Hello,

We sell televisions to homes and small hotels in North America and want a 32-inch-class LCD television made for us, 100,000 a year. Some buyers stand it on a sideboard, others hang it on a wall bracket. Our dealers will switch between the two with an ordinary screwdriver, without opening the set.

On its stand it has to fit a furniture niche 920 mm wide, 740 mm high and 320 mm deep. On the wall, the set itself may be no more than 125 mm from front to back. One fitter carries it, so the limit is 22 kg with the stand. The wall brackets are VESA 200 x 200 with M6 screws.

It must show 720-line broadcasts, with no part of the picture hidden by the housing. Sound should reach at least 8 W a channel, in stereo. Many sets will be in bedrooms, so it must make no noise of its own, in rooms up to 35 °C.

Supply is 120 V, 60 Hz, through our detachable cords with an IEC C13 connector. The aerial comes on an F connector (3/8-32, 75 ohm). There is one HDMI type A source, and older players come on phono plugs, sixteen plugs in all.

Guests lose the remote control, so power, input, volume and channel must also work from the set. Each control should answer to a press of no more than 4 N, wherever on its face the finger lands.

The set must meet IEC 62368-1. On its stand it must stay upright on a 10 degree slope, whichever way it faces.

Please tell us where your design falls short of any of this.

Regards

## Design

**What has to be carried, and where the room is**

The heaviest thing in the set is the panel. A bought 32-inch module of 1366 x 768 pixels, with its backlight and inverter, weighs 7.4 kg and has a flange of 760 x 450 mm. I allow 170 N for the body on its stand, and expect just under 20 kg in all. The other load cases are a push at the top edge, the weight on four wall screws, and a finger on the controls.

The loudspeakers decide the front. Beside the picture, two boxes 76 mm wide and the 760 mm flange make 912 mm. The niche allows 920, which leaves 4 mm a side for a 3 mm wall, its seam and its draft. That is too tight, so the boxes lie under the picture, where the height has room to spare. The body becomes 835 mm wide, and the set on its stand 670 mm high.

Depth decides the back. The panel ends 50 mm behind the face. Rails, standoffs and a circuit board bring me to 67.6 mm, and 32 mm heat sinks to 99.6 mm. A second layer of boards with parts as tall would reach about 141 mm, against 125 allowed. The power, main and audio boards therefore lie side by side on one tray, and the back stands at 110 mm.

**Steel from the panel to the table**

The simple way is to screw the stand to the plastic back. But the body's centre of mass lies about 30 mm ahead of the posts, so 170 N gives a standing moment of 5 Nm. Across screws 60 mm apart that is a steady 85 N pull, which a plastic wall would have to hold for years without creeping.

I use the panel's steel housing as the core instead. Two hat-shaped rails, 660 mm long and 1.2 mm thick, cross its back. Two arms of 1.6 mm steel run between the boards from rail to rail, 200 mm apart. That is the VESA spacing, so the same arms carry four M6 standoffs for the wall bracket. These end 0.4 mm proud of the back, and the bracket clamps steel. On the wall the body's weight, some 60 mm ahead of the bracket, pulls each upper one with 170 x 60 / 200 / 2 = 26 N, little beside the 600 N of the strap test below. A single central post would need a third arm, since the wall threads need these two anyway.

The stand's posts are 30 mm square tubes with a 2.5 mm wall. They slide into the flared lower ends of the arms until a bent tab in each arm rests on the post's cap, with the screw holes in line. The dealer then drives four M5 screws from behind, through wells in the back that keep a dropped screw out of the set. Until they are in, each tab carries 85 N. With the load at the middle of the contact, 7.7 mm from the middle of the arm's sheet, a tab 16 mm wide sees 85 x 7.7 / 6.8 = 96 MPa, against a yield that I take as 140. But until the screws hold it, the body leans forward in its play, which shifts the load to the tab's tip, 12 mm out: 85 x 12 / 6.8 = 150 MPa, too much. The tab must become 20 mm wide, for 120 MPa; in the model it is still 16. A spur on the stand cover enters a notch in the cabinet on one side only, so a stand turned round does not seat.

The base is a 2.5 mm steel plate with two embossed ribs, on six rubber feet near its rim. I put the centre of mass about 340 mm up and 50 mm behind the face. The nearest line between two feet is then 105 mm away, and the set tips at about 17 degrees.

**Shells kept out of the load path**

Bezel and cabinet are flame-retardant PC-ABS, because mains parts lie behind them. At 100,000 a year both are injection moulded. That asks for openings along the pull, thin ribs and draft: the bezel's hood curls back through 87 degrees, not 90, which leaves 3 degrees. The bezel is fed from inside its window, and the gates are routed off where the panel hides them. The cabinet has 1.5 mm of play round the sockets and standoffs that pass through it, since those are fixed to the steel.

Rails, arms, tray, shield and inlet bracket come from progressive dies in galvanised steel, with bend radii of one thickness and clinched nuts, standoffs and studs for threads. Heat sinks are sawn from aluminium profile. The posts are sawn, drilled, welded to their soles and then plated.

**Silence and mains**

A fan is out, so air has to rise by itself. The back has 114 slots of 50 x 3 mm, 171 cm² in all, in low and high rows. Each slot is as high as the wall is thick, and none lies behind or above mains parts.

The cord plugs into a C14 inlet on its own bracket on the tray, so no lead ties the cabinet to the chassis. One 24 V, 150 W converter feeds the 110 W inverter and the sound. The steel frame is earthed at a stud on the tray.

**Sound**

One 66 mm driver is rated at 5 W, which is short of 8. Each side therefore has two in series, 8 ohms together, in a closed box. A bridge amplifier on 15 V swings about 13 V, and 13² / (2 x 8) gives 10.6 W. It loses up to 12 W as heat. Its sink has about 560 cm² of surface, near 3 K/W, and so runs some 36 K above the air round it.

**Controls**

The power button slides in a clear light guide under the screen, over a 1.0 N tactile switch. Its return spring adds about 0.3 N at the click, so a press in the middle takes 1.3 N. Pressed off the middle, the button leans on its 12 mm sleeve and rubs, with a friction that I take as 0.27. At 14.5 x 18 mm, with a 1.6 N switch and 0.9 N of spring, it would take 2.5 / (1 - 2 x 0.27 x 9 / 12) = 4.2 N at the very edge, and about 7 N in a corner. It is therefore only 13 mm square. In its rounded corner the distances from the middle, across and up, add up to 11.2 mm, and the press takes 1.3 / (1 - 2 x 0.27 x 11.2 / 12) = 2.6 N.

For input, volume and channel, five separate buttons would need five guides and five springs. One moulded strip with five bending fingers in the bottom edge does the same job. Rubber cushions on button and keys give after the click, until a stop takes the finger's force.

**Putting it together**

The grilles are taped into the front of the bezel, which then lies face down. Light guide, button and control board go in, then the keys and the finished loudspeaker boxes. The panel is screwed down, then rails and tray. Boards, inlet and leads are fitted in the open, then the shield and the arms. The cabinet closes over everything. The stand is built apart and slides in last.

**Check against the brief**

- Niche: met, at 835 x 670 x 287.5 mm, against 920 x 740 x 320.
- Depth on the wall: met, at 112 mm from the button's front to the ends of the steel standoffs.
- Mass: met, at 19.7 kg as reckoned, against 22.
- Stand or wall, by screwdriver: met for the stand, with four M5 screws from behind, once the arms' tabs are 20 mm wide; open for the wall. The phono, HDMI and aerial plugs point straight back, partly inside the bracket's square, so the bracket must be open there. The mains plug points back too, so the bracket must also stand off the wall. Whether the buyer's brackets do both has still to be asked.
- Picture: met, seen from straight ahead; from the side, the window's edge covers a few millimetres. The panel's 768 rows are enough for 720 lines; reception is to be tested, since the picture processor is not drawn. The window is 700 x 402 mm over a picture of 698 x 392. With the panel pushed 0.6 mm to one side, 0.4 mm remains, so the moulded window may come out at most 0.8 mm too narrow, which the first shots must show.
- Sound: met on paper, at 10 W a channel, the drivers' rating.
- Noise: there is no fan. Hum from transformer and inverter is to be tested.
- 35 °C room: to be tested.
- Supply: designed for 120 V, to be tested with the converter.
- Sockets for cord, aerial, HDMI and sixteen phono plugs: met.
- Power, input, volume and channel on the set: met, with one button and five keys.
- Press of 4 N: missed in part. The button meets it by the sum above, with 2.6 N in a corner, where it is to be measured too. A key takes about 2.6 N opposite its switch, 1.0 N for the switch and 1.6 N to bend the finger, but more than 4 N over the two thirds nearer its root. A fixed cover over all of that would leave some 8 mm of key, too little for a fingertip. The keys need more pliant roots, and then a short fixed cover over those roots, which leaves less of each key to press. How pliant and how long these must be has to be worked out, then measured at the cover's edge. The model that follows doesn't have these changes to the keys, and must not be released until it does.
- 10 degree slope: met by the sum above. The light foot has a price: about 30 N at the top edge tips the set (19.7 x 9.81 x 105 / 670). A child can pull that hard, so every set must come with two woven straps in its box, with M6 screws and wall anchors, none of which is in the model yet. They run level and taut to the wall from the two upper M6 standoffs, which are free while the set stands, 491 mm above the table. If a child of 25 kg pulls at the top edge with its whole weight, 245 N, the straps together take (245 x 670 - 19.7 x 9.81 x 105) / 491 = 293 N. Each strap and anchor must hold 600 N, twice that, since one may have to take it all. The arms' bending at that load has to be worked out; then straps, anchors, standoffs and arms are to be tested at it.
- IEC 62368-1: designed for, to be tested.

Some other points stay open. I estimate 105 MPa in the stand's steel when the set is pushed to tipping, against 140 or more, and a loaded sample must confirm it. The cabinet's warp will show only in the first shots. The converter's transformer and regulator need proving on samples, and the copper round the picture processor must be laid from its maker's data sheet.

design.py (build123d, millimetres) builds the pieces and their assembly, and ends with product, the parts list, where each made piece names the folder of its shop programs. Its other words: bodies: what moves as one, the first standing still; joins: how the copies of a body hold; joints: a tree, each at 0 in the pose drawn; stops: copies that meet at the end of a range; followers: pushed along until they touch; springs: their two ends; cables: drawn only; order: each copy with the way it comes from, and how far; show: about six seconds of the product at work; limbs: a latch, tab or flap that bends as part of its piece; yearly: how many are made in a year; spec: the ratings, loads, sizes and flows of such a product. Part 1 of 2:

FILE: design.py
"""LCD television, 32 inch, on a table stand.

The pieces of the set are drawn as it lies face down on the line: x to the right as seen from behind,
y up from the middle of the screen, z from the face toward the back. The stand is drawn upright.
"""
from functools import cache
from math import copysign, cos, degrees, radians, sin, tan

from build123d import *


def pairs(*places):
    """Each place, and its mirror image on the other side."""
    return [(side * x, *rest) for x, *rest in places for side in (-1, 1)]


def corners(x, y):
    return pairs((x, -y), (x, y))


def shifted(places, by):
    return [(x + by[0], y + by[1]) for x, y in places]


# Body
WIDTH, HEIGHT, DEPTH, LIFT = 835, 670.5, 110, 67
SCREEN_Z = 391  # middle of the screen above the table
BOTTOM = LIFT - SCREEN_Z
CORNER_R = 75
SHELL_DEPTH, SHELL_R, SHELL_DRAFT = 75, 68, 3  # the rounded side
HOOD_Y, HOOD_ARCS = 217, [(100, 7.5), (42, 42), (88, 37.5)]  # where the face curls back; radius and angle of each arc
BORDER_W, BORDER_H = 11, 0.8
WINDOW = (700, 402, 1)
BELT_Y, GROOVE_W, RECESS = -236, 2, 0.7  # the line under the screen; width of the lines, depth of lines and fields
FIELD, FIELD_X = (172, 64), 224  # loudspeaker fields
FIELD_Y = BELT_Y - GROOVE_W / 2 - FIELD[1] / 2
CONTROL, CONTROL_Y = (27, 55, 4), -255.5
BUTTON, BUTTON_Y = (13, 13, 3), -268.5  # small beside its sleeve's length, so that it slides when pressed in a corner
HUMP_W, HUMP_Y, HUMP_R, HUMP_EDGE, HUMP_DRAFT = 742, (-304, 203), (35, 14), 8, 4  # the deep back, its bottom and top

# Inside of the bezel
WALL, RIB, PLAY = 3, 1.6, 0.25
FACE_T, SEAT_INSET = WALL + BORDER_H, 3.5  # face and hood are as thick as their border, but for the window's edge inside the panel's seat
BIG, SMALL = 3.9, 2.9  # screws for plastic
PILOT, CLEAR = {BIG: 3.05, SMALL: 2.25}, {BIG: 4.5, SMALL: 3.4, 3: 3.4, 4: 4.5, 5: 5.5}
RIM_X, RIM_SEAT, RIM_BOSS = 390, 20, 17
RIM_SCREWS = pairs((RIM_X, 195, RIM_SEAT), (RIM_X, -10, RIM_SEAT), (RIM_X, -215, RIM_SEAT), (160, 245, 26), (62, -278, RIM_SEAT), (342, -272, RIM_SEAT))
LIP_INSET, LIP_TOP, FENCE_TOP, HOOD_RIB_TOP = 5, 8, 12, 45
HOOD_RIBS, SIDE_RIBS = (40, 120, 200, 280, 350), (-215, -110, -10, 90, 195)

# Back of the cabinet
WELL_D, WELL_WALL, POST_WELL_D = 9.5, 2.2, 15
FLOAT = 1.5  # play round all that is fixed to the chassis and passes through the back
VENT, VENT_PITCH, VENT_ROWS = (50, WALL), (60, 7), 6  # no higher than the wall is thick, as IEC 62368-1 annex P asks
VENT_FIELDS = [(120, 168, 8), (-335, 168, 1), *pairs((240, -205, 4)), (0, -205, 2)]  # x, y, columns; none lies behind or above mains parts
JACK_POCKET, JACK_POCKET_AT, JACK_FLOOR = (144, 104, 8), (0, -77), 85
INLET_AT, INLET_FLANGE, INLET_CUT, INLET_Z = (-190, -148), (31, 24, 2), (27.5, 20, 1.5), DEPTH - WALL - FLOAT  # IEC 60320 C14, snap-in
INLET_PINS = [(-7, -2), (7, -2), (0, 2)]  # live, neutral, earth
PORT, PORT_AT, PORT_FLOOR, PORT_T, PORT_OPENING, PORT_SCREW_X = (48, 20, 3), (10, 0), 105.5, 2, (22, 12, 2), 17
PORT_SCREW = (PORT_AT[0] + PORT_SCREW_X, PORT_AT[1])
VESA, VESA_D, VESA_L = corners(100, 100), 8.7, 12  # VESA 200 x 200, M6; the standoffs end just proud of the back, so that a bracket clamps steel

# LCD module and its frame
PANEL, PANEL_Z = (726, 422), (4, 50)
PANEL_FLANGE, PANEL_FLANGE_Z, PANEL_FLANGE_T = (760, 450), 16, 1.5
PANEL_SCREWS = pairs((373, -170), (373, 20), (373, 170))
LVDS_SOCKET, LAMP_SOCKET = (0, 198), (-335, 100)
RAIL_L, RAIL_Y, RAIL_T, RAIL_H, RAIL_W, RAIL_FLANGE = 660, 155, 1.2, 8, 22, 16
RAIL_SCREWS, RAIL_HOLE, CLINCH_HOLE = corners(315, 20), 5, 5.4
RAIL_PLACES = [place for y in (-RAIL_Y, RAIL_Y) for place in shifted(RAIL_SCREWS, (0, y))]
ARM_X, ARM_Y, ARM_TOP, ARM_T, ARM_W, ARM_FOOT = VESA[1][0], (-285, 167), 100, 1.6, 33, 17
ARM_LEG, ARM_SPAN_H, ARM_SOCKET_H, ARM_SCREW_X = 24, 14, 30, 26
FLARE_W, FLARE_ROOT, FLARE_L, FLARE_ANGLE = 26, 3, 12, 30  # a lip at the arm's mouth leads the post in
STOP_W, STOP_L = 16, 12  # a tab in the arm rests on the post's cap when the screw holes are in line
RELIEF, RELIEF_R = 2, 0.8  # the slot that frees the tab, and runs on past its bend
TRAY_X, TRAY_H, TRAY_T, TRAY_LIP = (-295, 255), 334, 1, 10
TRAY_Z = PANEL_Z[1] + RAIL_H
TRAY_TOP = TRAY_Z + TRAY_T
ARM_H = ARM_TOP - TRAY_TOP
FRAME_SEAT, FRAME_YS = ARM_TOP + WALL, (55, 135)  # far enough from the jack screws for the back to bend between the two levels
FRAME_SCREWS = pairs(*[(ARM_X, y) for y in FRAME_YS])
TRAY_SCREWS = corners(235, RAIL_Y)
ARM_SCREWS = corners(ARM_X - ARM_SCREW_X, RAIL_Y) + corners(ARM_X + ARM_SCREW_X, RAIL_Y)
EARTH_AT, EARTH_STUD, WASHER_T, TERMINAL_T = (-268, -146), (4, 8), 0.5, 0.75
SPRING_WASHER = {4: (4.1, 7.6, 0.9), 5: (5.1, 9.2, 1.2)}  # DIN 127 B
SHIELD_L, SHIELD_Y, SHIELD_T, SHIELD_H, SHIELD_W, SHIELD_FOOT = 114, 80, 0.6, 21, 156, 14
SHIELD_HOLE, SHIELD_GRID = 4, (10, 10, 9, 14)
SHIELD_SCREWS = corners(86, 42)
SHIELD_PLACES = shifted(SHIELD_SCREWS, (0, SHIELD_Y))
BRACKET_L, BRACKET_T, BRACKET_W, BRACKET_FOOT, BRACKET_SCREWS = 34, 1, 40, 13, corners(27.5, 11)  # holds the inlet on the tray
BRACKET_PLACES = shifted(BRACKET_SCREWS, INLET_AT)

# Boards
PCB_T, STANDOFF_D, STANDOFF_L = 1.6, 4.2, 8
BOARD_Z = TRAY_Z + STANDOFF_L
BOARD_TOP = BOARD_Z + PCB_T
PILLARS, PILLAR_Z = [(4, 58), (21, -7)], BOARD_TOP + 3.5  # a screw each side of the transformer; pillars of the back meet their heads when it is pushed in
POWER, POWER_AT, POWER_SCREWS = (150, 250), (-210, 0), pairs((69, -119), (69, 62), (69, 119), (69, -45)) + [(0, 119)] + PILLARS
MAIN, MAIN_SCREWS = (150, 270), pairs((69, -129), (69, -22), (69, 129)) + [(8, -72)]
AUDIO, AUDIO_AT, AUDIO_SCREWS = (116, 146), (190, 20), corners(52, 67)
BOARD_SCREWS = shifted(POWER_SCREWS, POWER_AT) + MAIN_SCREWS + shifted(AUDIO_SCREWS, AUDIO_AT)
STANDOFFS = BOARD_SCREWS + SHIELD_PLACES + BRACKET_PLACES
CONTROL_BOARD, CONTROL_BOARD_Z, CONTROL_SCREWS = (60, 54), 16, pairs((24, BUTTON_Y - CONTROL_Y))
LAMP_AT, EYE_AT = (0, 5), (0, 17)  # lamp and infrared receiver on the control board
KEY_BOARD, KEY_BOARD_Y, KEY_BOARD_Z, KEY_SCREWS = (88, 25), -305.5, 27, pairs((27, 6))
PLUGS = {"mains": (-45, -112), "lamps": (-40, 114), "logic out": (50, 114), "sound out": (25, 114),  # on the power board
         "logic in": (-62, 4), "panel": (34, 129), "service": PORT_AT, "sound": (62, 4), "control": (-20, -126), "keys": (20, -126),  # on the main board; the service plug stays empty in use
         "sound in": (-36, 66), "signal": (-50, -12), "left": (-20, -62), "right": (-34, -62),  # on the audio board
         "control in": (23.5, 8), "keys in": (0, 7)}
SIDE_PLUG_AXIS, SIDE_PLUG_OUT = 2.5, (4, 10)  # JST PH, side entry: a cable's height over the board; its end and its straight run, from the pins
CLIP_AXIS, CLIP_Y, CLIP_X = 4.5, (-198, 192), 140  # cable clips
PANEL_CLIPS, TRAY_CLIPS = [(0, CLIP_Y[0])] + pairs(*[(CLIP_X, y) for y in CLIP_Y]), {"left": (235, -110), "right": (190, -120)}

# Sockets and power parts on the boards
LEG_D, LEG_HOLE, LEG_L = 0.7, 1, 3.5
JACK_BLOCK, JACK_XS, JACK_D, JACK_ROWS = (62, 14), (-24, -10, 10, 24), 8.3, [(-34, y) for y in (-44, -64, -84, -104)]  # phono (RCA) jacks
JACK_LEGS = [(x, y) for x in JACK_XS for y in (4, -4)]
HDMI_AT, HDMI_MOUTH, HDMI_OPENING, HDMI_LEGS = (35, -44), (14, 4.55), (24, 14, 2), corners(7, 2)  # HDMI type A
TUNER_AT, TUNER, F_THREAD = (40, -96), (46, 30), 9.525  # F type, 3/8-32
TUNER_LEGS = [(2.54 * k, 12) for k in range(-3, 4)] + corners(21, 12)
SOCKET_H = JACK_FLOOR - WALL - BOARD_TOP
SINK_L, SINK_H, SINK_W, SINK_BASE, SINK_FIN, SINK_FINS, TAB_T, TAB_HOLE_Z = 60, 32, 28, 4, 1.8, 3, 1.6, 17.5
SINK_SCREWS = pairs((20, 16))
AMP_SINK_L, AMP_FIN, AMP_GAP, AMP_FINS = 120, 2, 9.5, 5  # about 3 K/W, for the amplifier's 12 W at most
AMP_SINK_SCREWS = pairs((45, SINK_BASE + 2 * (AMP_GAP + AMP_FIN) + AMP_GAP / 2))
AMP_LEGS = [(1.27 * (k - 7), -4.5 if k % 2 else -9.58) for k in range(15)]  # Multiwatt 15
SWITCHER_LEGS = [(-3.81, -8.1), (-2.54, -1.75), (-1.27, -4.29), (0, -1.75), (1.27, -4.29), (3.81, -8.1)]  # TO-220-7C
RECTIFIER_LEGS = pairs((2.54, -3.15))  # TO-220
AMP_ON, SWITCHER_ON, RECTIFIER_ON = (-10, 0), (34, -40), (34, 76)  # the tabs' backs; the sinks lie toward +x

# Power button, light guide and keys, inside
GUIDE_T, GUIDE_FLANGE, GUIDE_SLEEVE, GUIDE_LEGS = 2.5, (35, 63, 6), 12, corners(15, 23)
BUTTON_PROUD, BUTTON_WALL, BUTTON_PLAY, BUTTON_FLANGE = 1.5, 1.5, 0.2, (16, 16, 3)
SWITCH_W, SWITCH_H, SWITCH_BODY, PLUNGER_D, SWITCH_LEGS = 6, 9.5, 3.5, 3.5, corners(3.25, 2.25)
SWITCH_GAP, SWITCH_TRAVEL = 0.3, 0.25
CUSHION_D, CUSHION_T, OVERTRAVEL = 3.6, 1.5, (0.6, 0.45)  # a rubber cushion gives after the click, until a stop takes the finger's force
STROKE, KEY_STROKE = (SWITCH_GAP + SWITCH_TRAVEL + over for over in OVERTRAVEL)
STEM_Z = CONTROL_BOARD_Z - SWITCH_H - SWITCH_GAP - CUSHION_T
SPRING_D, SPRING_WIRE, SPRING_COILS, SPRING_PRELOAD = 5.4, 0.35, 7, 1.5
SPRING_Z = (BUTTON_WALL - BUTTON_PROUD, CONTROL_BOARD_Z - SWITCH_BODY)
KEY_XS, KEY_W, KEY_T, KEY_L, KEY_DRAFT, KEY_Z, KEY_BAR_T = (-36, -18, 0, 18, 36), 16, 1.4, 24, 0.5, 12, 2  # input, volume, channel
KEY_NOTCH = (91, KEY_Z + KEY_L + 1)
KEY_SWITCH_AXIS, KEY_SWITCH_FRONT, KEY_SWITCH_TIP = 4, 2.6, 3.85
KEY_SWITCH_LEGS = pairs((2.25, 0), (3.5, 2.49))
KEY_STOP = KEY_BOARD_Z + PCB_T - KEY_Z - KEY_BAR_T  # from a key's root to the board's edge, which stops it
KEY_LEVER = KEY_STOP + KEY_SWITCH_AXIS
KEY_Y = KEY_BOARD_Y - KEY_BOARD[1] / 2 - KEY_STROKE * KEY_STOP / KEY_LEVER - KEY_T / 2 + (KEY_STOP + KEY_BAR_T) * tan(radians(KEY_DRAFT))
KEY_CUSHION_Y = KEY_Y + KEY_T / 2 - (KEY_LEVER + KEY_BAR_T) * tan(radians(KEY_DRAFT))
KEY_SWITCH_Y = KEY_CUSHION_Y + CUSHION_T + SWITCH_GAP + KEY_SWITCH_TIP

# Loudspeakers and the holes of their grilles
GRILLE, GRILLE_T, GRILLE_HOLE, GRILLE_PITCH, GRILLE_COUNT = (FIELD[0] - 0.6, FIELD[1] - 0.6, 0.7), 0.6, 3.2, 4.3, (38, 15)
BARS, BAR_TOP = pairs((6, 0), (18, 0)), 6.5  # back the grille up in front of each cone
DRIVER_W, DRIVER_DEEP, DRIVER_CUT, DRIVER_FLANGE, DRIVERS, DRIVER_SCREWS = 66, 33, 61, 0.8, pairs((43, 0)), corners(26.5, 26.5)
BAFFLE, BAFFLE_Z, BOX_WALL, TUB, TUB_H, TUB_DRAFT, BOX_SCREWS = (202, 76, 7), 16, 2.5, (172, 70, 10), 75, 3, corners(94, 22)
DRIVER_BASKET, DRIVER_TAG = 19, (3, 25)
GASKET, GASKET_T, GASKET_HOLE, SPACER_D, SPACER_H = (68, 68, 6), 1.5, 6, 5.2, 1  # the driver seats on spacers, which set the foam's squeeze
DRIVER_Z, TUB_TOP = BAFFLE_Z - SPACER_H, BAFFLE_Z + BOX_WALL + TUB_H
BUSH_Y, BUSH_HOLE, BUSH_D, BUSH_L, BUSH_FLANGE, BUSH_BORE, BUSH_LEADS = 20, 6, 6.7, 4.5, (10, 1.5), 1.3, pairs((1.2, 0))  # seals the leads into the box
SPEAKERS = pairs((FIELD_X, FIELD_Y))
DRIVER_PLACES = [place for at in SPEAKERS for place in shifted(DRIVERS, at)]
DRIVER_BOSSES, DRIVER_BOSS_H = [place for at in DRIVERS for place in shifted(DRIVER_SCREWS, at)], 11
BOX_PLACES = [place for at in SPEAKERS for place in shifted(BOX_SCREWS, at)]

# Stand
FOOT_W, FOOT_Y, FOOT_BOW, FOOT_DEPTH, FOOT_SIDE, FOOT_Z = 355, 2, 83, 287.5, 14, (11, 24.5)
FOOT_R, COVER_WALL = (3, 40), 2.5  # front and rear corners
NECK, NECK_TOP = (256, 56, 10), 81
SPUR, SPUR_X, SPUR_TOP = (15, 15, 4), 40, 93  # a spur on the neck meets a notch of the cabinet, and keeps out a stand that is turned round
BASE_Z, BASE_T, BASE_INSET, BASE_RIB, BASE_RIB_H, BASE_RIBS = 10, 2.5, 3.5, (16, 190, 7), 5, pairs((45, 65))
PADS, COVER_SCREWS, COVER_HOLE = pairs((20, -58), (156, 14), (115, 178)), pairs((125, 12), (70, 180)), 3.8
POST, POST_WALL, POST_R, POST_SCREW_YS = 30, 2.5, 4, (-275, -215)
RIVET_NUT_HOLE, RIVET_NUT_HEAD, POST_SCREW_HOLE = 7, (10, 1), 6.6  # the wide holes take up the welded posts' lean
POST_Y = ARM_TOP - ARM_T - RIVET_NUT_HEAD[1] - POST / 2
POSTS = pairs((ARM_X, POST_Y))
POST_SCREWS = pairs(*[(ARM_X, y) for y in POST_SCREW_YS])
SOLE, SOLE_T, SOLE_SCREWS, SOLE_DRAIN = (44, 72, 5), 5, corners(12, 27), 12
SOLE_PLACES = [place for at in POSTS for place in shifted(SOLE_SCREWS, at)]
POST_Z = BASE_Z + BASE_T + SOLE_T
POST_HOLES = [y + SCREEN_Z - POST_Z for y in POST_SCREW_YS]
POST_L, CAP_H = sum(POST_HOLES), 4  # either end of the tube may go on the sole
STOP_Y = POST_Z + POST_L + CAP_H - SCREEN_Z + ARM_T / 2


def block(w, h, r, z0, z1, draft=0):
    """A block w x h with corners r at z0, which narrows by draft on its way to z1."""
    with BuildPart() as part:
        with BuildSketch(Plane((0, 0, z0), (1, 0, 0), (0, 0, z1 - z0))):
            RectangleRounded(w, h, r) if r else Rectangle(w, h)
        extrude(amount=abs(z1 - z0), taper=draft)
    return part.part


def peg(d, z0, z1, draft=0):
    """A round peg, d across at z1, which widens by draft toward z0."""
    plane, length = Plane((0, 0, z0), z_dir=(0, 0, z1 - z0)), abs(z1 - z0)
    return Solid.make_cone(d / 2 + length * tan(radians(draft)), d / 2, length, plane) if draft else Solid.make_cylinder(d / 2, length, plane)


def boss(d, z0, z1, root=0.6):
    """A drafted peg that grows out of a wall at z0 with a round root."""
    with BuildPart() as part:
        add([peg(d + 6 * root, z0, z0 - copysign(0.3, z1 - z0)), peg(d, z0, z1, 1)])
        fillet(level(part, z0).sort_by(SortBy.LENGTH)[0], root)
    return part.part


def level(part, z):
    """The edges that lie at the height z."""
    return part.edges().filter_by(Plane.XY).filter_by_position(Axis.Z, z - 0.01, z + 0.01)


def grown(size, by):
    return size[0] + 2 * by, size[1] + 2 * by, size[2] + by


def put(shape, places=((0, 0),), mode=Mode.ADD):
    """Adds the shape to the piece in hand at each place."""
    add([Pos(*place) * shape for place in places], mode=mode)


def cut(shape, places=((0, 0),)):
    put(shape, places, Mode.SUBTRACT)


@cache
def behind_face(inset):
    """All that lies more than inset behind the face and under the hood."""
    with BuildPart() as part:
        with BuildSketch(Plane.YZ):
            with BuildLine():
                edge = Line((BOTTOM - 100, inset), (HOOD_Y, inset))
                for r, angle in HOOD_ARCS:
                    edge = JernArc(edge @ 1, edge % 1, r - inset, angle)
                end = edge @ 1 + (edge % 1) * DEPTH
                Polyline(edge @ 1, end, (BOTTOM - 100, end.Y), (BOTTOM - 100, inset))
            make_face()
        extrude(amount=WIDTH, both=True)
    return part.part


@cache
def shell(inset):
    """The body's outline with its rounded side, less inset all round; it runs on past the face and the hood."""
    grow = 5 * tan(radians(SHELL_DRAFT)) - inset / cos(radians(SHELL_DRAFT))
    with BuildPart() as part:
        put(block(*grown((WIDTH, WIDTH, CORNER_R), grow), -5, SHELL_DEPTH - inset, SHELL_DRAFT), [(0, BOTTOM + WIDTH / 2)])
        fillet(part.edges().group_by(Axis.Z)[-1], SHELL_R - inset)
    return part.part


@cache
def hump(inset):
    """The deep middle of the cabinet, less inset all round."""
    root = SHELL_DEPTH / 2
    grow = (DEPTH - root) * tan(radians(HUMP_DRAFT)) - inset
    with BuildPart() as part:
        with BuildSketch(Plane.XY.offset(root)) as plan:
            with Locations((0, sum(HUMP_Y) / 2)):
                Rectangle(HUMP_W + 2 * grow, HUMP_Y[1] - HUMP_Y[0] + 2 * grow)
            for end, r in zip((0, -1), HUMP_R):
                fillet(plan.vertices().group_by(Axis.Y)[end], r + grow)
        extrude(amount=DEPTH - inset - root, taper=HUMP_DRAFT)
        fillet(part.edges().group_by(Axis.Z)[-1], HUMP_EDGE - inset)
    return part.part


def groove(length=WIDTH + 2):
    """A V-shaped line across the front."""
    slope = GROOVE_W / 2 / RECESS
    with BuildPart() as part:
        with BuildSketch(Plane.YZ):
            Polygon((0, RECESS), (-slope * (RECESS + 2), -2), (slope * (RECESS + 2), -2), align=None)
        extrude(amount=length / 2, both=True)
    return part.part

def make_bezel():
    bosses = [(BIG, PANEL_FLANGE_Z, PANEL_SCREWS), (BIG, BAFFLE_Z, BOX_PLACES),
              (SMALL, CONTROL_BOARD_Z, shifted(CONTROL_SCREWS, (0, CONTROL_Y))), (SMALL, KEY_Z, shifted(KEY_SCREWS, (0, KEY_BOARD_Y)))]
    fence, lip = PANEL[0] / 2 + RIB, WIDTH / 2 - LIP_INSET - RIB / 2
    bevel = Pos(0, BOTTOM + WIDTH / 2) * block(*grown((WIDTH, WIDTH, CORNER_R), -BORDER_W - 0.6), RECESS, -1, 58)
    with BuildPart() as inside:  # what stands on the back of the face
        put(shell(LIP_INSET) & Pos(0, (BOTTOM + HOOD_Y) / 2) * block(WIDTH, HOOD_Y - BOTTOM, 0, 2, LIP_TOP))  # the lip behind the cabinet's seam
        cut(block(*grown((WIDTH, WIDTH, CORNER_R), -LIP_INSET - RIB), LIP_TOP + 1, 1, 1), [(0, BOTTOM + WIDTH / 2)])
        put(shell(BORDER_W - 1) - behind_face(FACE_T))  # the face's full thickness
        cut(block(*grown(WINDOW, SEAT_INSET), 2, FACE_T))
        cut(block(*grown(GUIDE_FLANGE, 0.5), FACE_T, 2, 3), [(0, CONTROL_Y)])  # the light guide's seat
        put(block(*grown((*PANEL, 2), 0.6 + RIB), 2, FENCE_TOP, 1) - block(*grown((*PANEL, 2), 0.6), FENCE_TOP + 1, 1, 1))  # fence round the panel
        put(block(*grown(WINDOW, SEAT_INSET + RIB), 2, PANEL_Z[0]) - block(*grown(WINDOW, SEAT_INSET), 2, PANEL_Z[0]))  # the panel's seat
        put(block(lip - fence, RIB, 0, 2, LIP_TOP - 1, 1), pairs(*[((lip + fence) / 2, y) for y in SIDE_RIBS]))
        put(block(2, 60, 0, 2, HOOD_RIB_TOP, 0.5), pairs(*[(x, PANEL_FLANGE[1] / 2 + 32) for x in HOOD_RIBS]))
        put(boss(DRIVER_W - 3.5, FACE_T, DRIVER_Z - 2.5), DRIVER_PLACES)  # collars that lead the sound to the grilles
        for screw, top, places in bosses:
            put(boss(2.05 * screw, FACE_T, top), places)
        for x, y, top in RIM_SCREWS:
            put(boss(2.05 * BIG, FACE_T, top), [(x, y)])
            put(block(RIB, 16, 0, 2, top - 6, 0.5), [(x, y)])
        add(behind_face(2.5), mode=Mode.INTERSECT)
    with BuildPart() as bezel:
        add(behind_face(-BORDER_H) - behind_face(WALL))
        add(shell(0), mode=Mode.INTERSECT)
        cut(shell(BORDER_W) - behind_face(0))  # leaves the border standing
        cut(shell(BORDER_W) - behind_face(RECESS) - Pos(0, 0, 4) * shell(BORDER_W + GROOVE_W + 0.4) - bevel)  # the line inside it, which runs out on the hood
        add(inside.part)
        cut(groove(), [(0, BELT_Y), (0, HOOD_Y)])
        r, angle = HOOD_ARCS[0]
        cut(groove(WIDTH - 2 * BORDER_W - 2), [(0, HOOD_Y + r * sin(radians(angle)), r - r * cos(radians(angle)))])
        cut(block(*WINDOW, -1, WALL))
        cut(block(FIELD[0], FIELD[1] + GROOVE_W / 2, 0, -1, RECESS), shifted(SPEAKERS, (0, GROOVE_W / 4)))
        cut(peg(DRIVER_CUT - 2, BAFFLE_Z, 0, 1) - [Pos(*bar) * block(RIB, DRIVER_W, 0, 0, BAR_TOP, 0.5) for bar in BARS], DRIVER_PLACES)
        cut(block(*CONTROL, -1, WALL), [(0, CONTROL_Y)])
        for screw, top, places in bosses:
            cut(peg(PILOT[screw], top, WALL, 0.5), places)
        cut(peg(PILOT[BIG], 0, -RIM_BOSS, 0.5), RIM_SCREWS)
    return bezel.part


def pockets():
    """Size, floor and place of each hollow in the cabinet's back."""
    return [(JACK_POCKET, JACK_FLOOR, [JACK_POCKET_AT]), (grown(PORT, 0.8), PORT_FLOOR, [PORT_AT]), ((18, 18, 8), FRAME_SEAT, FRAME_SCREWS)]


def key_notch():
    return Pos(0, BOTTOM) * block(KEY_NOTCH[0] + 1.2, 30, 0, 0, KEY_NOTCH[1], 1)


@cache
def cabinet_room():
    """The room inside the cabinet."""
    with BuildPart() as room:
        add([shell(WALL), hump(WALL)])
        for size, floor, places in pockets():
            cut(block(*grown(size, WALL), DEPTH, floor - WALL, 3), places)
        for x, y, seat in RIM_SCREWS:
            cut(peg(WELL_D + 2 * WELL_WALL, DEPTH, seat, 1), [(x, y)])
        cut(peg(2.05 * SMALL, DEPTH, PORT_FLOOR - 9.8, 1), [PORT_SCREW])
        cut(peg(WELL_D + 2 * WELL_WALL, DEPTH, PILLAR_Z, 1), shifted(PILLARS, POWER_AT))
        cut(peg(POST_WELL_D + 2 * WELL_WALL, DEPTH, ARM_TOP + 1, 1), POST_SCREWS)  # wells, so that no screw can drop inside
    return room.part


def make_cabinet():
    jacks = [(x + dx, y) for x, y in JACK_ROWS for dx in JACK_XS]
    with BuildPart() as cabinet:
        add([shell(0), hump(0)])
        cut(cabinet_room())
        add(behind_face(WALL), mode=Mode.INTERSECT)
        for size, floor, places in pockets():
            cut(block(*size, DEPTH, floor, 3), places)
        for x, y, seat in RIM_SCREWS:
            cut(peg(WELL_D, DEPTH, seat + WALL, 1) + peg(CLEAR[BIG], seat, seat + WALL), [(x, y)])
        cut(key_notch())
        cut(block(POST + 5, 30, 3, DEPTH, POST_Y - POST / 2 - 2, 1), pairs((ARM_X, HUMP_Y[0] - 5)))  # the posts' way in
        cut(block(SPUR[0] + 2 * FLOAT, 30, 3, DEPTH, POST_Y - SPUR[1] / 2 - 2, 1), [(-SPUR_X, HUMP_Y[0] - 5)])
        cut(peg(WELL_D, DEPTH, PILLAR_Z + WALL, 1), shifted(PILLARS, POWER_AT))
        cut(peg(POST_WELL_D, DEPTH, ARM_TOP, 1), POST_SCREWS)
        with BuildSketch(Plane.XY.offset(DEPTH)):
            for x, y, columns in VENT_FIELDS:
                with Locations((x, y)), GridLocations(*VENT_PITCH, columns, VENT_ROWS):
                    Rectangle(*VENT)
            with Locations(INLET_AT):
                RectangleRounded(*grown(INLET_FLANGE, FLOAT))
        extrude(amount=-WALL, mode=Mode.SUBTRACT)
        for d, places in ((VESA_D, VESA), (4, FRAME_SCREWS), (JACK_D, jacks), (SMALL, JACK_ROWS), (F_THREAD, [TUNER_AT])):
            cut(peg(d + 2 * FLOAT, BOARD_TOP, DEPTH), places)
        cut(block(*HDMI_OPENING, BOARD_TOP, DEPTH), [HDMI_AT])
        cut(block(*PORT_OPENING, BOARD_TOP, DEPTH), [PORT_AT])
        cut(peg(PILOT[SMALL], PORT_FLOOR, PORT_FLOOR - 8.2, 0.5), [PORT_SCREW])
    return cabinet.part


def make_port_cover():
    with BuildPart() as cover:
        put(block(*PORT, 0, PORT_T, 2))
        put(block(*grown(PORT_OPENING, -PLAY), 0, -2, 2) - block(*grown(PORT_OPENING, -1.5), -2, 0, 2))  # spigot in the opening
        cut(peg(CLEAR[SMALL], 0, PORT_T), [(PORT_SCREW_X, 0)])
    return cover.part


def grille_holes():
    columns, rows = GRILLE_COUNT
    return [((i - (columns - 1 - j % 2) / 2) * GRILLE_PITCH, (j - (rows - 1) / 2) * GRILLE_PITCH * cos(radians(30))) for j in range(rows) for i in range(columns - j % 2)]


def make_grille():
    with BuildPart() as grille:
        rim = block(*GRILLE, 0, GRILLE_T).faces().sort_by(Axis.Z)[0].outer_wire()
        extrude(Face(rim, [Wire.make_circle(GRILLE_HOLE / 2, Plane((x, y, 0))) for x, y in grille_holes()]), GRILLE_T, dir=(0, 0, 1))
    return grille.part


def make_light_guide():
    button = [(0, BUTTON_Y - CONTROL_Y)]
    with BuildPart() as guide:
        put(block(*grown(CONTROL, -0.2), WALL, 0, 1))
        put(block(*GUIDE_FLANGE, WALL, WALL + 2, 1))
        cut(block(*grown(CONTROL, -2), WALL + 2, GUIDE_T, 2))
        fillet(level(guide, GUIDE_T), 0.6)
        put(block(*grown(BUTTON, BUTTON_PLAY + 1.5), GUIDE_T, GUIDE_SLEEVE, 1), button)
        cut(block(*grown(BUTTON, BUTTON_PLAY), GUIDE_SLEEVE, 0, 0.5), button)
        put(boss(2.5, WALL + 2, CONTROL_BOARD_Z, 0.3), GUIDE_LEGS)  # the control board bears on these
        put(boss(3, GUIDE_T, CONTROL_BOARD_Z - 2.5), [LAMP_AT])  # light pipe
        cut(groove(), [(0, BELT_Y - CONTROL_Y)])
    return guide.part


def make_power_button():
    with BuildPart() as button:
        put(block(*BUTTON, GUIDE_SLEEVE, -BUTTON_PROUD, 0.5))
        fillet(button.edges().group_by(Axis.Z)[0], 0.6)
        put(block(*BUTTON_FLANGE, GUIDE_SLEEVE, GUIDE_SLEEVE + BUTTON_WALL, 1))
        cut(block(*grown(BUTTON, -BUTTON_WALL), GUIDE_SLEEVE + BUTTON_WALL, SPRING_Z[0], 0.5))
        fillet(level(button, SPRING_Z[0]), 0.5)
        put(block(3.4, 1.1, 0, SPRING_Z[0], STEM_Z, 0.5) + block(1.1, 3.4, 0, SPRING_Z[0], STEM_Z, 0.5))  # stem, inside the spring
        put(peg(2, GUIDE_SLEEVE + BUTTON_WALL, CONTROL_BOARD_Z - STROKE, 1), pairs((BUTTON[0] / 2, 0)))  # stops on the board
    return button.part


def make_button_spring():
    with BuildPart() as spring:
        put(peg(SPRING_D, 0, SPRING_Z[1] - SPRING_Z[0]))
        Hole(SPRING_D / 2 - SPRING_WIRE)
    return spring.part


def make_switch_cushion():
    with BuildPart() as cushion:
        put(peg(CUSHION_D, 0, CUSHION_T))
    return cushion.part


def make_key_strip():
    """A bar with five fingers, which lie in the cabinet's bottom wall and bend at the bar."""
    screws = shifted(KEY_SCREWS, (0, KEY_BOARD_Y - KEY_Y))
    bar_h = screws[0][1] + 6
    with BuildPart() as strip:
        put(block(KEY_XS[-1] - KEY_XS[0] + KEY_W + 1, bar_h + KEY_T / 2 + 0.3, 1, 0, KEY_BAR_T, 1), [(0, (bar_h - KEY_T / 2 - 0.3) / 2)])
        put(block(KEY_W, KEY_T, 0, 0, KEY_L, KEY_DRAFT), [(x, 0) for x in KEY_XS])
        put(boss(6.5, KEY_BAR_T, KEY_BOARD_Z - KEY_Z), screws)
        put(block(RIB, 6, 0, 0, KEY_BOARD_Z - KEY_Z, 0.5), [(x, 8.5) for x in KEY_XS[::2]])  # props under the board
        cut(peg(CLEAR[SMALL] - 0.2, KEY_L, 0, 0.5), screws)
    return strip.part


def make_baffle():
    with BuildPart() as baffle:
        put(block(*BAFFLE, 0, BOX_WALL, 1))
        put(block(*grown(TUB, -BOX_WALL - 0.2), BOX_WALL, BOX_WALL + 4, TUB_DRAFT) - block(*grown(TUB, -BOX_WALL - 1.4), BOX_WALL + 4, BOX_WALL, 1))  # tongue that sets the tub
        put(boss(2.05 * SMALL, BOX_WALL, DRIVER_BOSS_H), DRIVER_BOSSES)
        put(peg(SPACER_D, 0, -SPACER_H, 1), DRIVER_BOSSES)
        cut(peg(PILOT[SMALL], -SPACER_H, DRIVER_BOSS_H - 1.5, 0.5), DRIVER_BOSSES)
        cut(peg(DRIVER_CUT, 0, BOX_WALL), DRIVERS)
        cut(peg(CLEAR[BIG], 0, BOX_WALL), BOX_SCREWS)
    return baffle.part


def make_tub():
    with BuildPart() as tub:
        put(block(*TUB, 0, TUB_H, TUB_DRAFT))
        cut(block(*grown(TUB, -BOX_WALL), 0, TUB_H - BOX_WALL, TUB_DRAFT))
        for z, r in ((TUB_H, 2 * BOX_WALL), (TUB_H - BOX_WALL, BOX_WALL)):
            fillet(level(tub, z), r)
        cut(peg(BUSH_HOLE, TUB_H - BOX_WALL, TUB_H), [(0, BUSH_Y)])
    return tub.part


def make_gasket():
    """As cut; its driver squeezes it by a third."""
    with BuildPart() as gasket:
        put(block(*GASKET, 0, GASKET_T))
        Hole(DRIVER_CUT / 2)
        cut(peg(GASKET_HOLE, 0, GASKET_T), DRIVER_SCREWS)
    return gasket.part


def make_lead_bush():
    """Its flange lies on z = 0; the shank is squeezed in the tub's hole, and swells to a bead behind it."""
    with BuildPart() as bush:
        put(peg(BUSH_FLANGE[0], 0, BUSH_FLANGE[1]))
        put(peg(BUSH_D, 0, -BUSH_L))
        chamfer(level(bush, -BUSH_L), 0.7)
        cut(peg(BUSH_BORE, -BUSH_L, BUSH_FLANGE[1]), BUSH_LEADS)
    return bush.part


def folded(points, t, length):
    """Sheet t thick and length long in x, whose middle runs through the points (y, z); inside radii are t."""
    with BuildPart() as part:
        with BuildSketch(Plane.YZ):
            with BuildLine():
                FilletPolyline(*points, radius=1.5 * t)
            trace(line_width=t)
        extrude(amount=length / 2, both=True)
    return part.part


def hat(length, inside, height, flange, t):
    """A hat section along x, standing on z = 0."""
    half = [(inside / 2 + flange, t / 2), (inside / 2 + t / 2, t / 2), (inside / 2 + t / 2, height - t / 2)]
    return folded([(-y, z) for y, z in half] + half[::-1], t, length)


RAIL_NUTS = [(x, 0) for x, y in TRAY_SCREWS + ARM_SCREWS if y > 0]


def make_rail():
    with BuildPart() as rail:
        add(hat(RAIL_L, RAIL_W, RAIL_H, RAIL_FLANGE, RAIL_T))
        cut(peg(CLINCH_HOLE, 0, RAIL_H), RAIL_NUTS)
        cut(peg(RAIL_HOLE, 0, RAIL_T), RAIL_SCREWS)
    return rail.part


ARM_STANDOFFS, ARM_HOLES, ARM_FEET = pairs((VESA[-1][1], 0)), [(y, 0) for y in POST_SCREW_YS], corners(RAIL_Y, ARM_SCREW_X)
ARM_NUTS = [(y, 0) for y in FRAME_YS]
STOP_ROOT, STOP_FLAT = STOP_Y + 1.5 * ARM_T, STOP_L + 0.7 * ARM_T  # where the tab's bend starts, and its length in the flat
ARM_WINDOWS = [(ARM_Y[0] - 10, -RAIL_Y - ARM_LEG / 2, ARM_SOCKET_H), (ARM_LEG / 2 - RAIL_Y, RAIL_Y - ARM_LEG / 2, ARM_SPAN_H)]  # from, to, side that is left


def make_arm():
    """Lies along x. It stands on the rails on four legs; its lower end is the socket of a post."""
    crown, root, flare = ARM_H - ARM_T / 2, ARM_Y[0] - FLARE_ROOT, radians(FLARE_ANGLE)
    lip = folded([(ARM_Y[0] + 1, crown), (root, crown), (root - FLARE_L * cos(flare), crown + FLARE_L * sin(flare))], ARM_T, FLARE_W)
    stop = folded([(STOP_ROOT + 1, crown), (STOP_Y, crown), (STOP_Y, crown - STOP_L)], ARM_T, STOP_W)
    with BuildPart() as arm:
        put(hat(ARM_Y[1] - ARM_Y[0], ARM_W, ARM_H, ARM_FOOT, ARM_T), [(sum(ARM_Y) / 2, 0)])
        for start, end, side in ARM_WINDOWS:
            cut(Rot(90, 0, 0) * block(end - start, 2 * (ARM_H - side), 4, -50, 50), [((start + end) / 2, 0)])
        add(Rot(0, 0, -90) * lip)
        cut(block(STOP_FLAT + RELIEF, STOP_W + 2 * RELIEF, RELIEF_R, 0, ARM_H), [(STOP_ROOT - (STOP_FLAT + RELIEF) / 2, 0)])
        cut(block(2 * RELIEF, RELIEF, RELIEF_R, 0, ARM_H), [(STOP_ROOT, side * (STOP_W + RELIEF) / 2) for side in (-1, 1)])
        add(Rot(0, 0, -90) * stop)
        cut(peg(VESA_D, 0, ARM_H), ARM_STANDOFFS)
        cut(peg(CLINCH_HOLE, 0, ARM_H), ARM_NUTS)
        cut(peg(POST_SCREW_HOLE, 0, ARM_H), ARM_HOLES)
        cut(peg(CLEAR[4], 0, ARM_T), ARM_FEET)
    return arm.part


def make_tray():
    left, right = TRAY_X[0] + TRAY_T / 2, TRAY_X[1] - TRAY_T / 2
    with BuildPart() as tray:
        add(Rot(0, 0, -90) * folded([(left, TRAY_LIP), (left, TRAY_T / 2), (right, TRAY_T / 2), (right, TRAY_LIP)], TRAY_T, TRAY_H))
        cut(peg(EARTH_STUD[0], 0, TRAY_T), [EARTH_AT])
        cut(peg(CLEAR[4], 0, TRAY_T), TRAY_SCREWS + ARM_SCREWS)
        cut(peg(STANDOFF_D, 0, TRAY_T), STANDOFFS)
    return tray.part


def make_shield():
    with BuildPart() as shield:
        add(hat(SHIELD_L, SHIELD_W, SHIELD_H, SHIELD_FOOT, SHIELD_T))
        cut(peg(SHIELD_HOLE, 0, SHIELD_H), [tuple(place.position) for place in GridLocations(*SHIELD_GRID)])
        cut(peg(CLEAR[3], 0, SHIELD_T), [(y, x) for x, y in SHIELD_SCREWS])
    return shield.part

def make_inlet_bracket():
    w, h, r = INLET_CUT
    with BuildPart() as bracket:
        add(hat(BRACKET_L, BRACKET_W, INLET_Z - BOARD_Z, BRACKET_FOOT, BRACKET_T))
        cut(block(h, w, r, 0, INLET_Z))
        cut(peg(CLEAR[3], 0, BRACKET_T), [(y, x) for x, y in BRACKET_SCREWS])
    return bracket.part


def sink_section():
    """(y, z) round the profile: a foot on the board, an upright for the chip, and fins."""
    gap = (SINK_H - SINK_BASE) / SINK_FINS - SINK_FIN
    points = [(0, SINK_H), (0, 0), (SINK_W, 0)]
    for k in range(SINK_FINS):
        z = SINK_BASE + k * (gap + SINK_FIN)
        points += [(SINK_W, z), (SINK_BASE, z), (SINK_BASE, z + gap), (SINK_W, z + gap)]
    return points + [(SINK_W, SINK_H)]


def amp_sink_section():
    """The same upright on a wide foot, from which the fins rise."""
    points = [(0, 0), (0, SINK_H)]
    for k in range(AMP_FINS):
        y = SINK_BASE + k * (AMP_GAP + AMP_FIN)
        points += [(y, SINK_H), (y, SINK_BASE), (y + AMP_GAP, SINK_BASE), (y + AMP_GAP, SINK_H)]
    y += AMP_GAP + AMP_FIN
    return [*points, (y, SINK_H), (y, 0)][::-1]


def finned(section, length, screws):
    with BuildPart() as sink:
        with BuildSketch(Plane.YZ):
            Polygon(*section, align=None)
        extrude(amount=length / 2, both=True)
        cut(peg(3, 0, SINK_BASE), screws)
        cut(Rot(-90, 0, 0) * peg(3, 0, SINK_BASE), [(0, 0, TAB_HOLE_Z)])
    return sink.part


def make_heat_sink():
    return finned(sink_section(), SINK_L, SINK_SCREWS)


def make_amplifier_sink():
    return finned(amp_sink_section(), AMP_SINK_L, AMP_SINK_SCREWS)


def by_sink(places, at):
    """Places in a heat sink's coordinates, as they lie on its board."""
    return shifted([(y, -x) for x, y in places], at)


def board(size, screws, legs):
    with BuildPart() as part:
        put(block(*size, 0, 0, PCB_T))
        cut(peg(3.2, 0, PCB_T), screws)
        cut(peg(LEG_HOLE, 0, PCB_T), legs)
    return part.part


POWER_SINK_SCREWS = by_sink(SINK_SCREWS, SWITCHER_ON) + by_sink(SINK_SCREWS, RECTIFIER_ON)
AUDIO_SINK_SCREWS = by_sink(AMP_SINK_SCREWS, AMP_ON)
KEY_SWITCHES = [(x, KEY_SWITCH_Y - KEY_BOARD_Y) for x in KEY_XS]


def make_power_board():
    return board(POWER, POWER_SCREWS + POWER_SINK_SCREWS, by_sink(SWITCHER_LEGS, SWITCHER_ON) + by_sink(RECTIFIER_LEGS, RECTIFIER_ON))


def make_main_board():
    return board(MAIN, MAIN_SCREWS, [leg for at in JACK_ROWS for leg in shifted(JACK_LEGS, at)] + shifted(HDMI_LEGS, HDMI_AT) + shifted(TUNER_LEGS, TUNER_AT))


def make_audio_board():
    return board(AUDIO, AUDIO_SCREWS + AUDIO_SINK_SCREWS, by_sink(AMP_LEGS, AMP_ON))


def make_control_board():
    return board(CONTROL_BOARD, CONTROL_SCREWS, shifted(SWITCH_LEGS, (0, BUTTON_Y - CONTROL_Y)))


def make_key_board():
    return board(KEY_BOARD, KEY_SCREWS, [leg for at in KEY_SWITCHES for leg in shifted(KEY_SWITCH_LEGS, at)])


def foot_plan(inset):
    """The foot's outline: a bowed front, and sides that run together toward the back."""
    back = FOOT_Y - FOOT_BOW + FOOT_DEPTH
    x = FOOT_W / 2 - (back - FOOT_Y) * tan(radians(FOOT_SIDE))
    with BuildSketch() as plan:
        with BuildLine():
            ThreePointArc((-FOOT_W / 2, FOOT_Y), (0, FOOT_Y - FOOT_BOW), (FOOT_W / 2, FOOT_Y))
            Polyline((FOOT_W / 2, FOOT_Y), (x, back), (-x, back), (-FOOT_W / 2, FOOT_Y))
        make_face()
        if inset:
            offset(amount=-inset)
        fillet(plan.vertices().group_by(Axis.Y)[0], FOOT_R[0])
        fillet(plan.vertices().group_by(Axis.Y)[-1], FOOT_R[1] - inset)
    return plan.sketch


def stand_form(inset):
    with BuildPart() as form:
        extrude(Pos(0, 0, FOOT_Z[0]) * foot_plan(inset), FOOT_Z[1] - FOOT_Z[0] - inset, dir=(0, 0, 1), taper=2)
        put(block(*grown(NECK, -inset), FOOT_Z[0] + 5, NECK_TOP - inset, 4), [(0, POST_Y)])
        fillet(form.faces().filter_by(Plane.XY).sort_by(Axis.Z)[1].inner_wires()[0].edges(), 2 + inset)
        fillet(level(form, NECK_TOP - inset), 4 - inset)
        put(block(*grown(SPUR, -inset), NECK_TOP - 5, SPUR_TOP - inset, 4), [(SPUR_X, POST_Y)])
    return form.part


def make_stand_cover():
    seat, roof = BASE_Z + BASE_T, FOOT_Z[1] - COVER_WALL
    with BuildPart() as cover:
        add(stand_form(0) - stand_form(COVER_WALL))
        put(boss(2.05 * SMALL, roof, seat), COVER_SCREWS)
        put(block(RIB, 110, 0, roof, seat, 0.5), [(0, -10)])
        put(block(RIB, 70, 0, roof, seat, 0.5), [(0, 160), *pairs((90, 0))])
        cut(peg(PILOT[SMALL], seat, roof, 0.5), COVER_SCREWS)
        cut(block(*grown((POST, POST, POST_R), RIVET_NUT_HEAD[1] + 0.6), NECK_TOP - COVER_WALL, NECK_TOP), POSTS)
    return cover.part


def make_stand_base():
    with BuildPart() as base:
        extrude(foot_plan(BASE_INSET), BASE_T, dir=(0, 0, 1))
        put(block(*grown(BASE_RIB, BASE_RIB_H), BASE_T, BASE_T + BASE_RIB_H, 45), BASE_RIBS)
        cut(block(*grown(BASE_RIB, BASE_RIB_H), 0, BASE_RIB_H, 45), BASE_RIBS)
        cut(peg(CLEAR[5], 0, BASE_T), SOLE_PLACES)
        cut(peg(COVER_HOLE, 0, BASE_T), COVER_SCREWS)
    return base.part


def make_post_sole():
    with BuildPart() as sole:
        put(block(*SOLE, 0, SOLE_T))
        cut(peg(5, 0, SOLE_T), SOLE_SCREWS)  # M5
        Hole(SOLE_DRAIN / 2)
    return sole.part


def make_post():
    with BuildPart() as post:
        put(block(POST, POST, POST_R, 0, POST_L))
        cut(block(*grown((POST, POST, POST_R), -POST_WALL), 0, POST_L))
        cut(Rot(-90, 0, 0) * peg(RIVET_NUT_HOLE, 0, POST), [(0, 0, z) for z in POST_HOLES])
    return post.part


# Bought parts


def make_panel():
    with BuildPart() as panel:
        put(block(*PANEL, 2, *PANEL_Z))
        put(block(*PANEL_FLANGE, 3, PANEL_FLANGE_Z, PANEL_FLANGE_Z + PANEL_FLANGE_T))
        put(block(40, 8, 0, PANEL_Z[1], PANEL_Z[1] + 5), [LVDS_SOCKET, LAMP_SOCKET])
        cut(block(*grown(WINDOW, 2.5), PANEL_Z[0], PANEL_Z[0] + 2))
        cut(peg(CLEAR[BIG], *PANEL_Z), PANEL_SCREWS)
        cut(peg(4, PANEL_Z[1] - 9, PANEL_Z[1]), RAIL_PLACES)
    return panel.part


def make_screen():
    """The glass of the LCD module."""
    return block(*grown(WINDOW, 1), PANEL_Z[0] + 0.2, PANEL_Z[0] + 2)


def make_driver():
    """The flange's back lies on z = 0, the magnet points to +z."""
    r = DRIVER_CUT / 2 - 1
    with BuildPart() as driver:
        with BuildSketch(Plane.XZ):
            Polygon((0, 11), (9, 14), (r - 6, -1.2), (r - 3.5, -3.05), (r - 1, -1.2), (r, -2), (r + 3, -2), (r + 3, 0), (r, 0), (25, DRIVER_BASKET), (22.5, DRIVER_BASKET), (22.5, DRIVER_DEEP), (0, DRIVER_DEEP), align=None)
        revolve()
        put(block(DRIVER_W, DRIVER_W, 8, -DRIVER_FLANGE, 0) - peg(2 * r, -1, 0))
        put(block(2.4, 8, 0, DRIVER_BASKET, DRIVER_BASKET + 0.5), pairs(DRIVER_TAG))
        cut(peg(3.6, -1, 0), DRIVER_SCREWS)
    return driver.part


def make_inlet():
    w, h, _ = INLET_CUT
    with BuildPart() as inlet:
        put(block(*INLET_FLANGE, 0, 3))
        put(block(w - 0.4, h - 0.4, 2.3, 0, -16))
        with BuildSketch(Plane.XY.offset(3)):
            Polygon((-12.3, -8.3), (12.3, -8.3), (12.3, 3.3), (7.3, 8.3), (-7.3, 8.3), (-12.3, 3.3), align=None)
        extrude(amount=-16.5, mode=Mode.SUBTRACT)
        put(block(2, 4, 0, -14, 1.5) + block(0.8, 6.3, 0, -24, -14), INLET_PINS)
        with BuildSketch(Plane.XZ):  # snaps behind the bracket
            Polygon((w / 2 - 0.5, -BRACKET_T - 0.1), (w / 2 + 1, -BRACKET_T - 0.1), (w / 2 - 0.5, -BRACKET_T - 7), align=None)
            mirror(about=Plane.YZ)
        extrude(amount=4, both=True)
    return inlet.part


def legs(places):
    put(peg(LEG_D, -LEG_L, 1), places)


def make_jack_block():
    jacks = [(x, 0) for x in JACK_XS]
    with BuildPart() as part:
        put(block(*JACK_BLOCK, 1, 0, SOCKET_H))
        put(peg(JACK_D, SOCKET_H, SOCKET_H + 11), jacks)
        cut(peg(3.2, SOCKET_H - 3, SOCKET_H + 11), jacks)
        cut(peg(PILOT[SMALL], SOCKET_H - 11, SOCKET_H))
        legs(JACK_LEGS)
    return part.part


def make_hdmi_socket():
    with BuildPart() as socket:
        put(block(HDMI_MOUTH[0] + 1, HDMI_MOUTH[1] + 1, 1, 0, SOCKET_H))
        cut(block(*HDMI_MOUTH, 0.5, SOCKET_H - 8, SOCKET_H) - block(11, 1.3, 0, 0, SOCKET_H - 1))
        legs(HDMI_LEGS)
    return socket.part


def make_tuner():
    with BuildPart() as tuner:
        put(block(*TUNER, 1, 0, SOCKET_H))
        put(peg(F_THREAD, SOCKET_H, SOCKET_H + 16))
        cut(peg(1.2, SOCKET_H + 8, SOCKET_H + 16))
        legs(TUNER_LEGS)
    return tuner.part


def power_package(width, places):
    """A power part that stands on its legs, the back of its tab on y = 0."""
    with BuildPart() as part:
        put(block(width, TAB_T, 0, 4.5, TAB_HOLE_Z + 2.8), [(0, -TAB_T / 2)])
        put(block(width, 4.5, 0, 4.5, 13.5), [(0, -2.25)])
        for x, y in places:
            put(peg(LEG_D, -LEG_L, 5.2) + Pos(0, -y / 2 - 0.5) * block(LEG_D + 0.1, -y, 0, 4.7, 5.2), [(x, y)])
        cut(Rot(90, 0, 0) * peg(3.7, 0, TAB_T), [(0, 0, TAB_HOLE_Z)])
    return part.part


def make_power_switch():
    with BuildPart() as switch:
        put(block(SWITCH_W + 1, SWITCH_W, 0, 0, 1.3) + block(SWITCH_W, SWITCH_W, 0, 0, SWITCH_BODY))
        cut(peg(PLUNGER_D + 0.1, SWITCH_BODY - 0.8 - SWITCH_TRAVEL, SWITCH_BODY))
        legs(SWITCH_LEGS)
    return switch.part


def make_key_switch():
    """Lies on its board, the plunger toward -y."""
    with BuildPart() as switch:
        put(block(7.8, 2 * KEY_SWITCH_FRONT + 0.6, 0, 0, 7), [(0, 0.3)])
        cut(Rot(90, 0, 0) * peg(PLUNGER_D + 0.1, KEY_SWITCH_FRONT - 0.8 - SWITCH_TRAVEL, KEY_SWITCH_FRONT), [(0, 0, KEY_SWITCH_AXIS)])
        legs(KEY_SWITCH_LEGS)
    return switch.part


def make_ring_terminal():
    with BuildPart() as terminal:
        put(peg(8, 0, TERMINAL_T) + Pos(6, 0) * block(8, 2.8, 0, 0, TERMINAL_T))
        put(Rot(0, 90, 0) * peg(4.3, 7, 17), [(0, 0, 1.65)])
        Hole(2.15)
    return terminal.part


def make_toothed_washer():
    with BuildPart() as washer:
        with BuildSketch():
            Circle(4)
            Circle(2.15, mode=Mode.SUBTRACT)
            with PolarLocations(4, 11):
                Rectangle(1.8, 0.5, mode=Mode.SUBTRACT)
        extrude(amount=WASHER_T)
    return washer.part


def make_post_cap():
    with BuildPart() as cap:
        put(block(POST, POST, POST_R, 0, CAP_H))
        fillet(cap.edges().group_by(Axis.Z)[-1], 1.6)
        put(block(*grown((POST, POST, POST_R), -POST_WALL - 1.2), -13, 0))
        put(block(*grown((POST, POST, POST_R), 0.04 - POST_WALL), 0, 0.9), [(0, 0, -2.8 * k) for k in range(1, 5)])  # ribs, folded back by the tube
        cut(block(POST - 2 * POST_WALL - 5.6, POST - 2 * POST_WALL - 5.6, 0.5, -13, 0))
    return cap.part


def sleeve(bore, d, z0, z1):
    return peg(d, z0, z1) - peg(bore, z0, z1)


def spring_washer(thread):
    bore, d, t = SPRING_WASHER[thread]
    return sleeve(bore, d, 0, t) - Pos(d / 2, 0) * block(d, 0.3, 0, 0, t)


def make_clinch_nut():
    """Hardened, so that its short thread holds as a full nut does."""
    return sleeve(4, 7.9, 0, 2) + sleeve(4, CLINCH_HOLE, -0.9, 0)


def make_rivet_nut():
    with BuildPart() as nut:
        put(peg(RIVET_NUT_HEAD[0], 0, RIVET_NUT_HEAD[1]) + peg(RIVET_NUT_HOLE - 0.1, 0, -12))
        cut(peg(5, -12, 0) + peg(5.6, -6.5, RIVET_NUT_HEAD[1]))
    return nut.part


def make_cable_clip():
    """The leads run through it along x."""
    with BuildPart() as clip:
        put(block(14, 14, 2, 0, 1.5) + block(8, 8.4, 0, 0, CLIP_AXIS + 4.2))
        cut(Rot(0, 90, 0) * peg(6, -4, 4) + block(8, 1, 0, 0, 5), [(0, 0, CLIP_AXIS)])
    return clip.part


def make_pad():
    with BuildPart() as pad:
        Cone(10.25, 12.5, BASE_Z, align=(Align.CENTER, Align.CENTER, Align.MAX))
        fillet(pad.edges().group_by(Axis.Z)[0], 3)
    return pad.part


def hexagon_nut(d, flats, high):
    with BuildPart() as nut:
        with BuildSketch():
            RegularPolygon(flats / 2, 6, major_radius=False)
            Circle(d / 2, mode=Mode.SUBTRACT)
        extrude(amount=high)
    return nut.part


@cache
def screw(d, length):
    """A pan head screw with a cross recess; those for plastic are pointed."""
    head, high = {SMALL: (5.5, 2.4), BIG: (7.4, 3.2), 3: (5.6, 2.4), 4: (8, 3.1), 5: (9.5, 3.7)}[d]
    tip, point = (0.1 * d, 0.8 * d) if d in PILOT else (0.38 * d, 0.12 * d)
    with BuildPart() as part:
        with BuildSketch(Plane.XZ):
            Polygon((0, -length), (tip, -length), (d / 2, point - length), (d / 2, 0), (head / 2, 0), (head / 2, high / 2), (head / 3, high), (0, high), align=None)
        revolve()
        cut(block(d, d / 5, 0, high / 2, high) + block(d / 5, d, 0, high / 2, high))
    return part.part
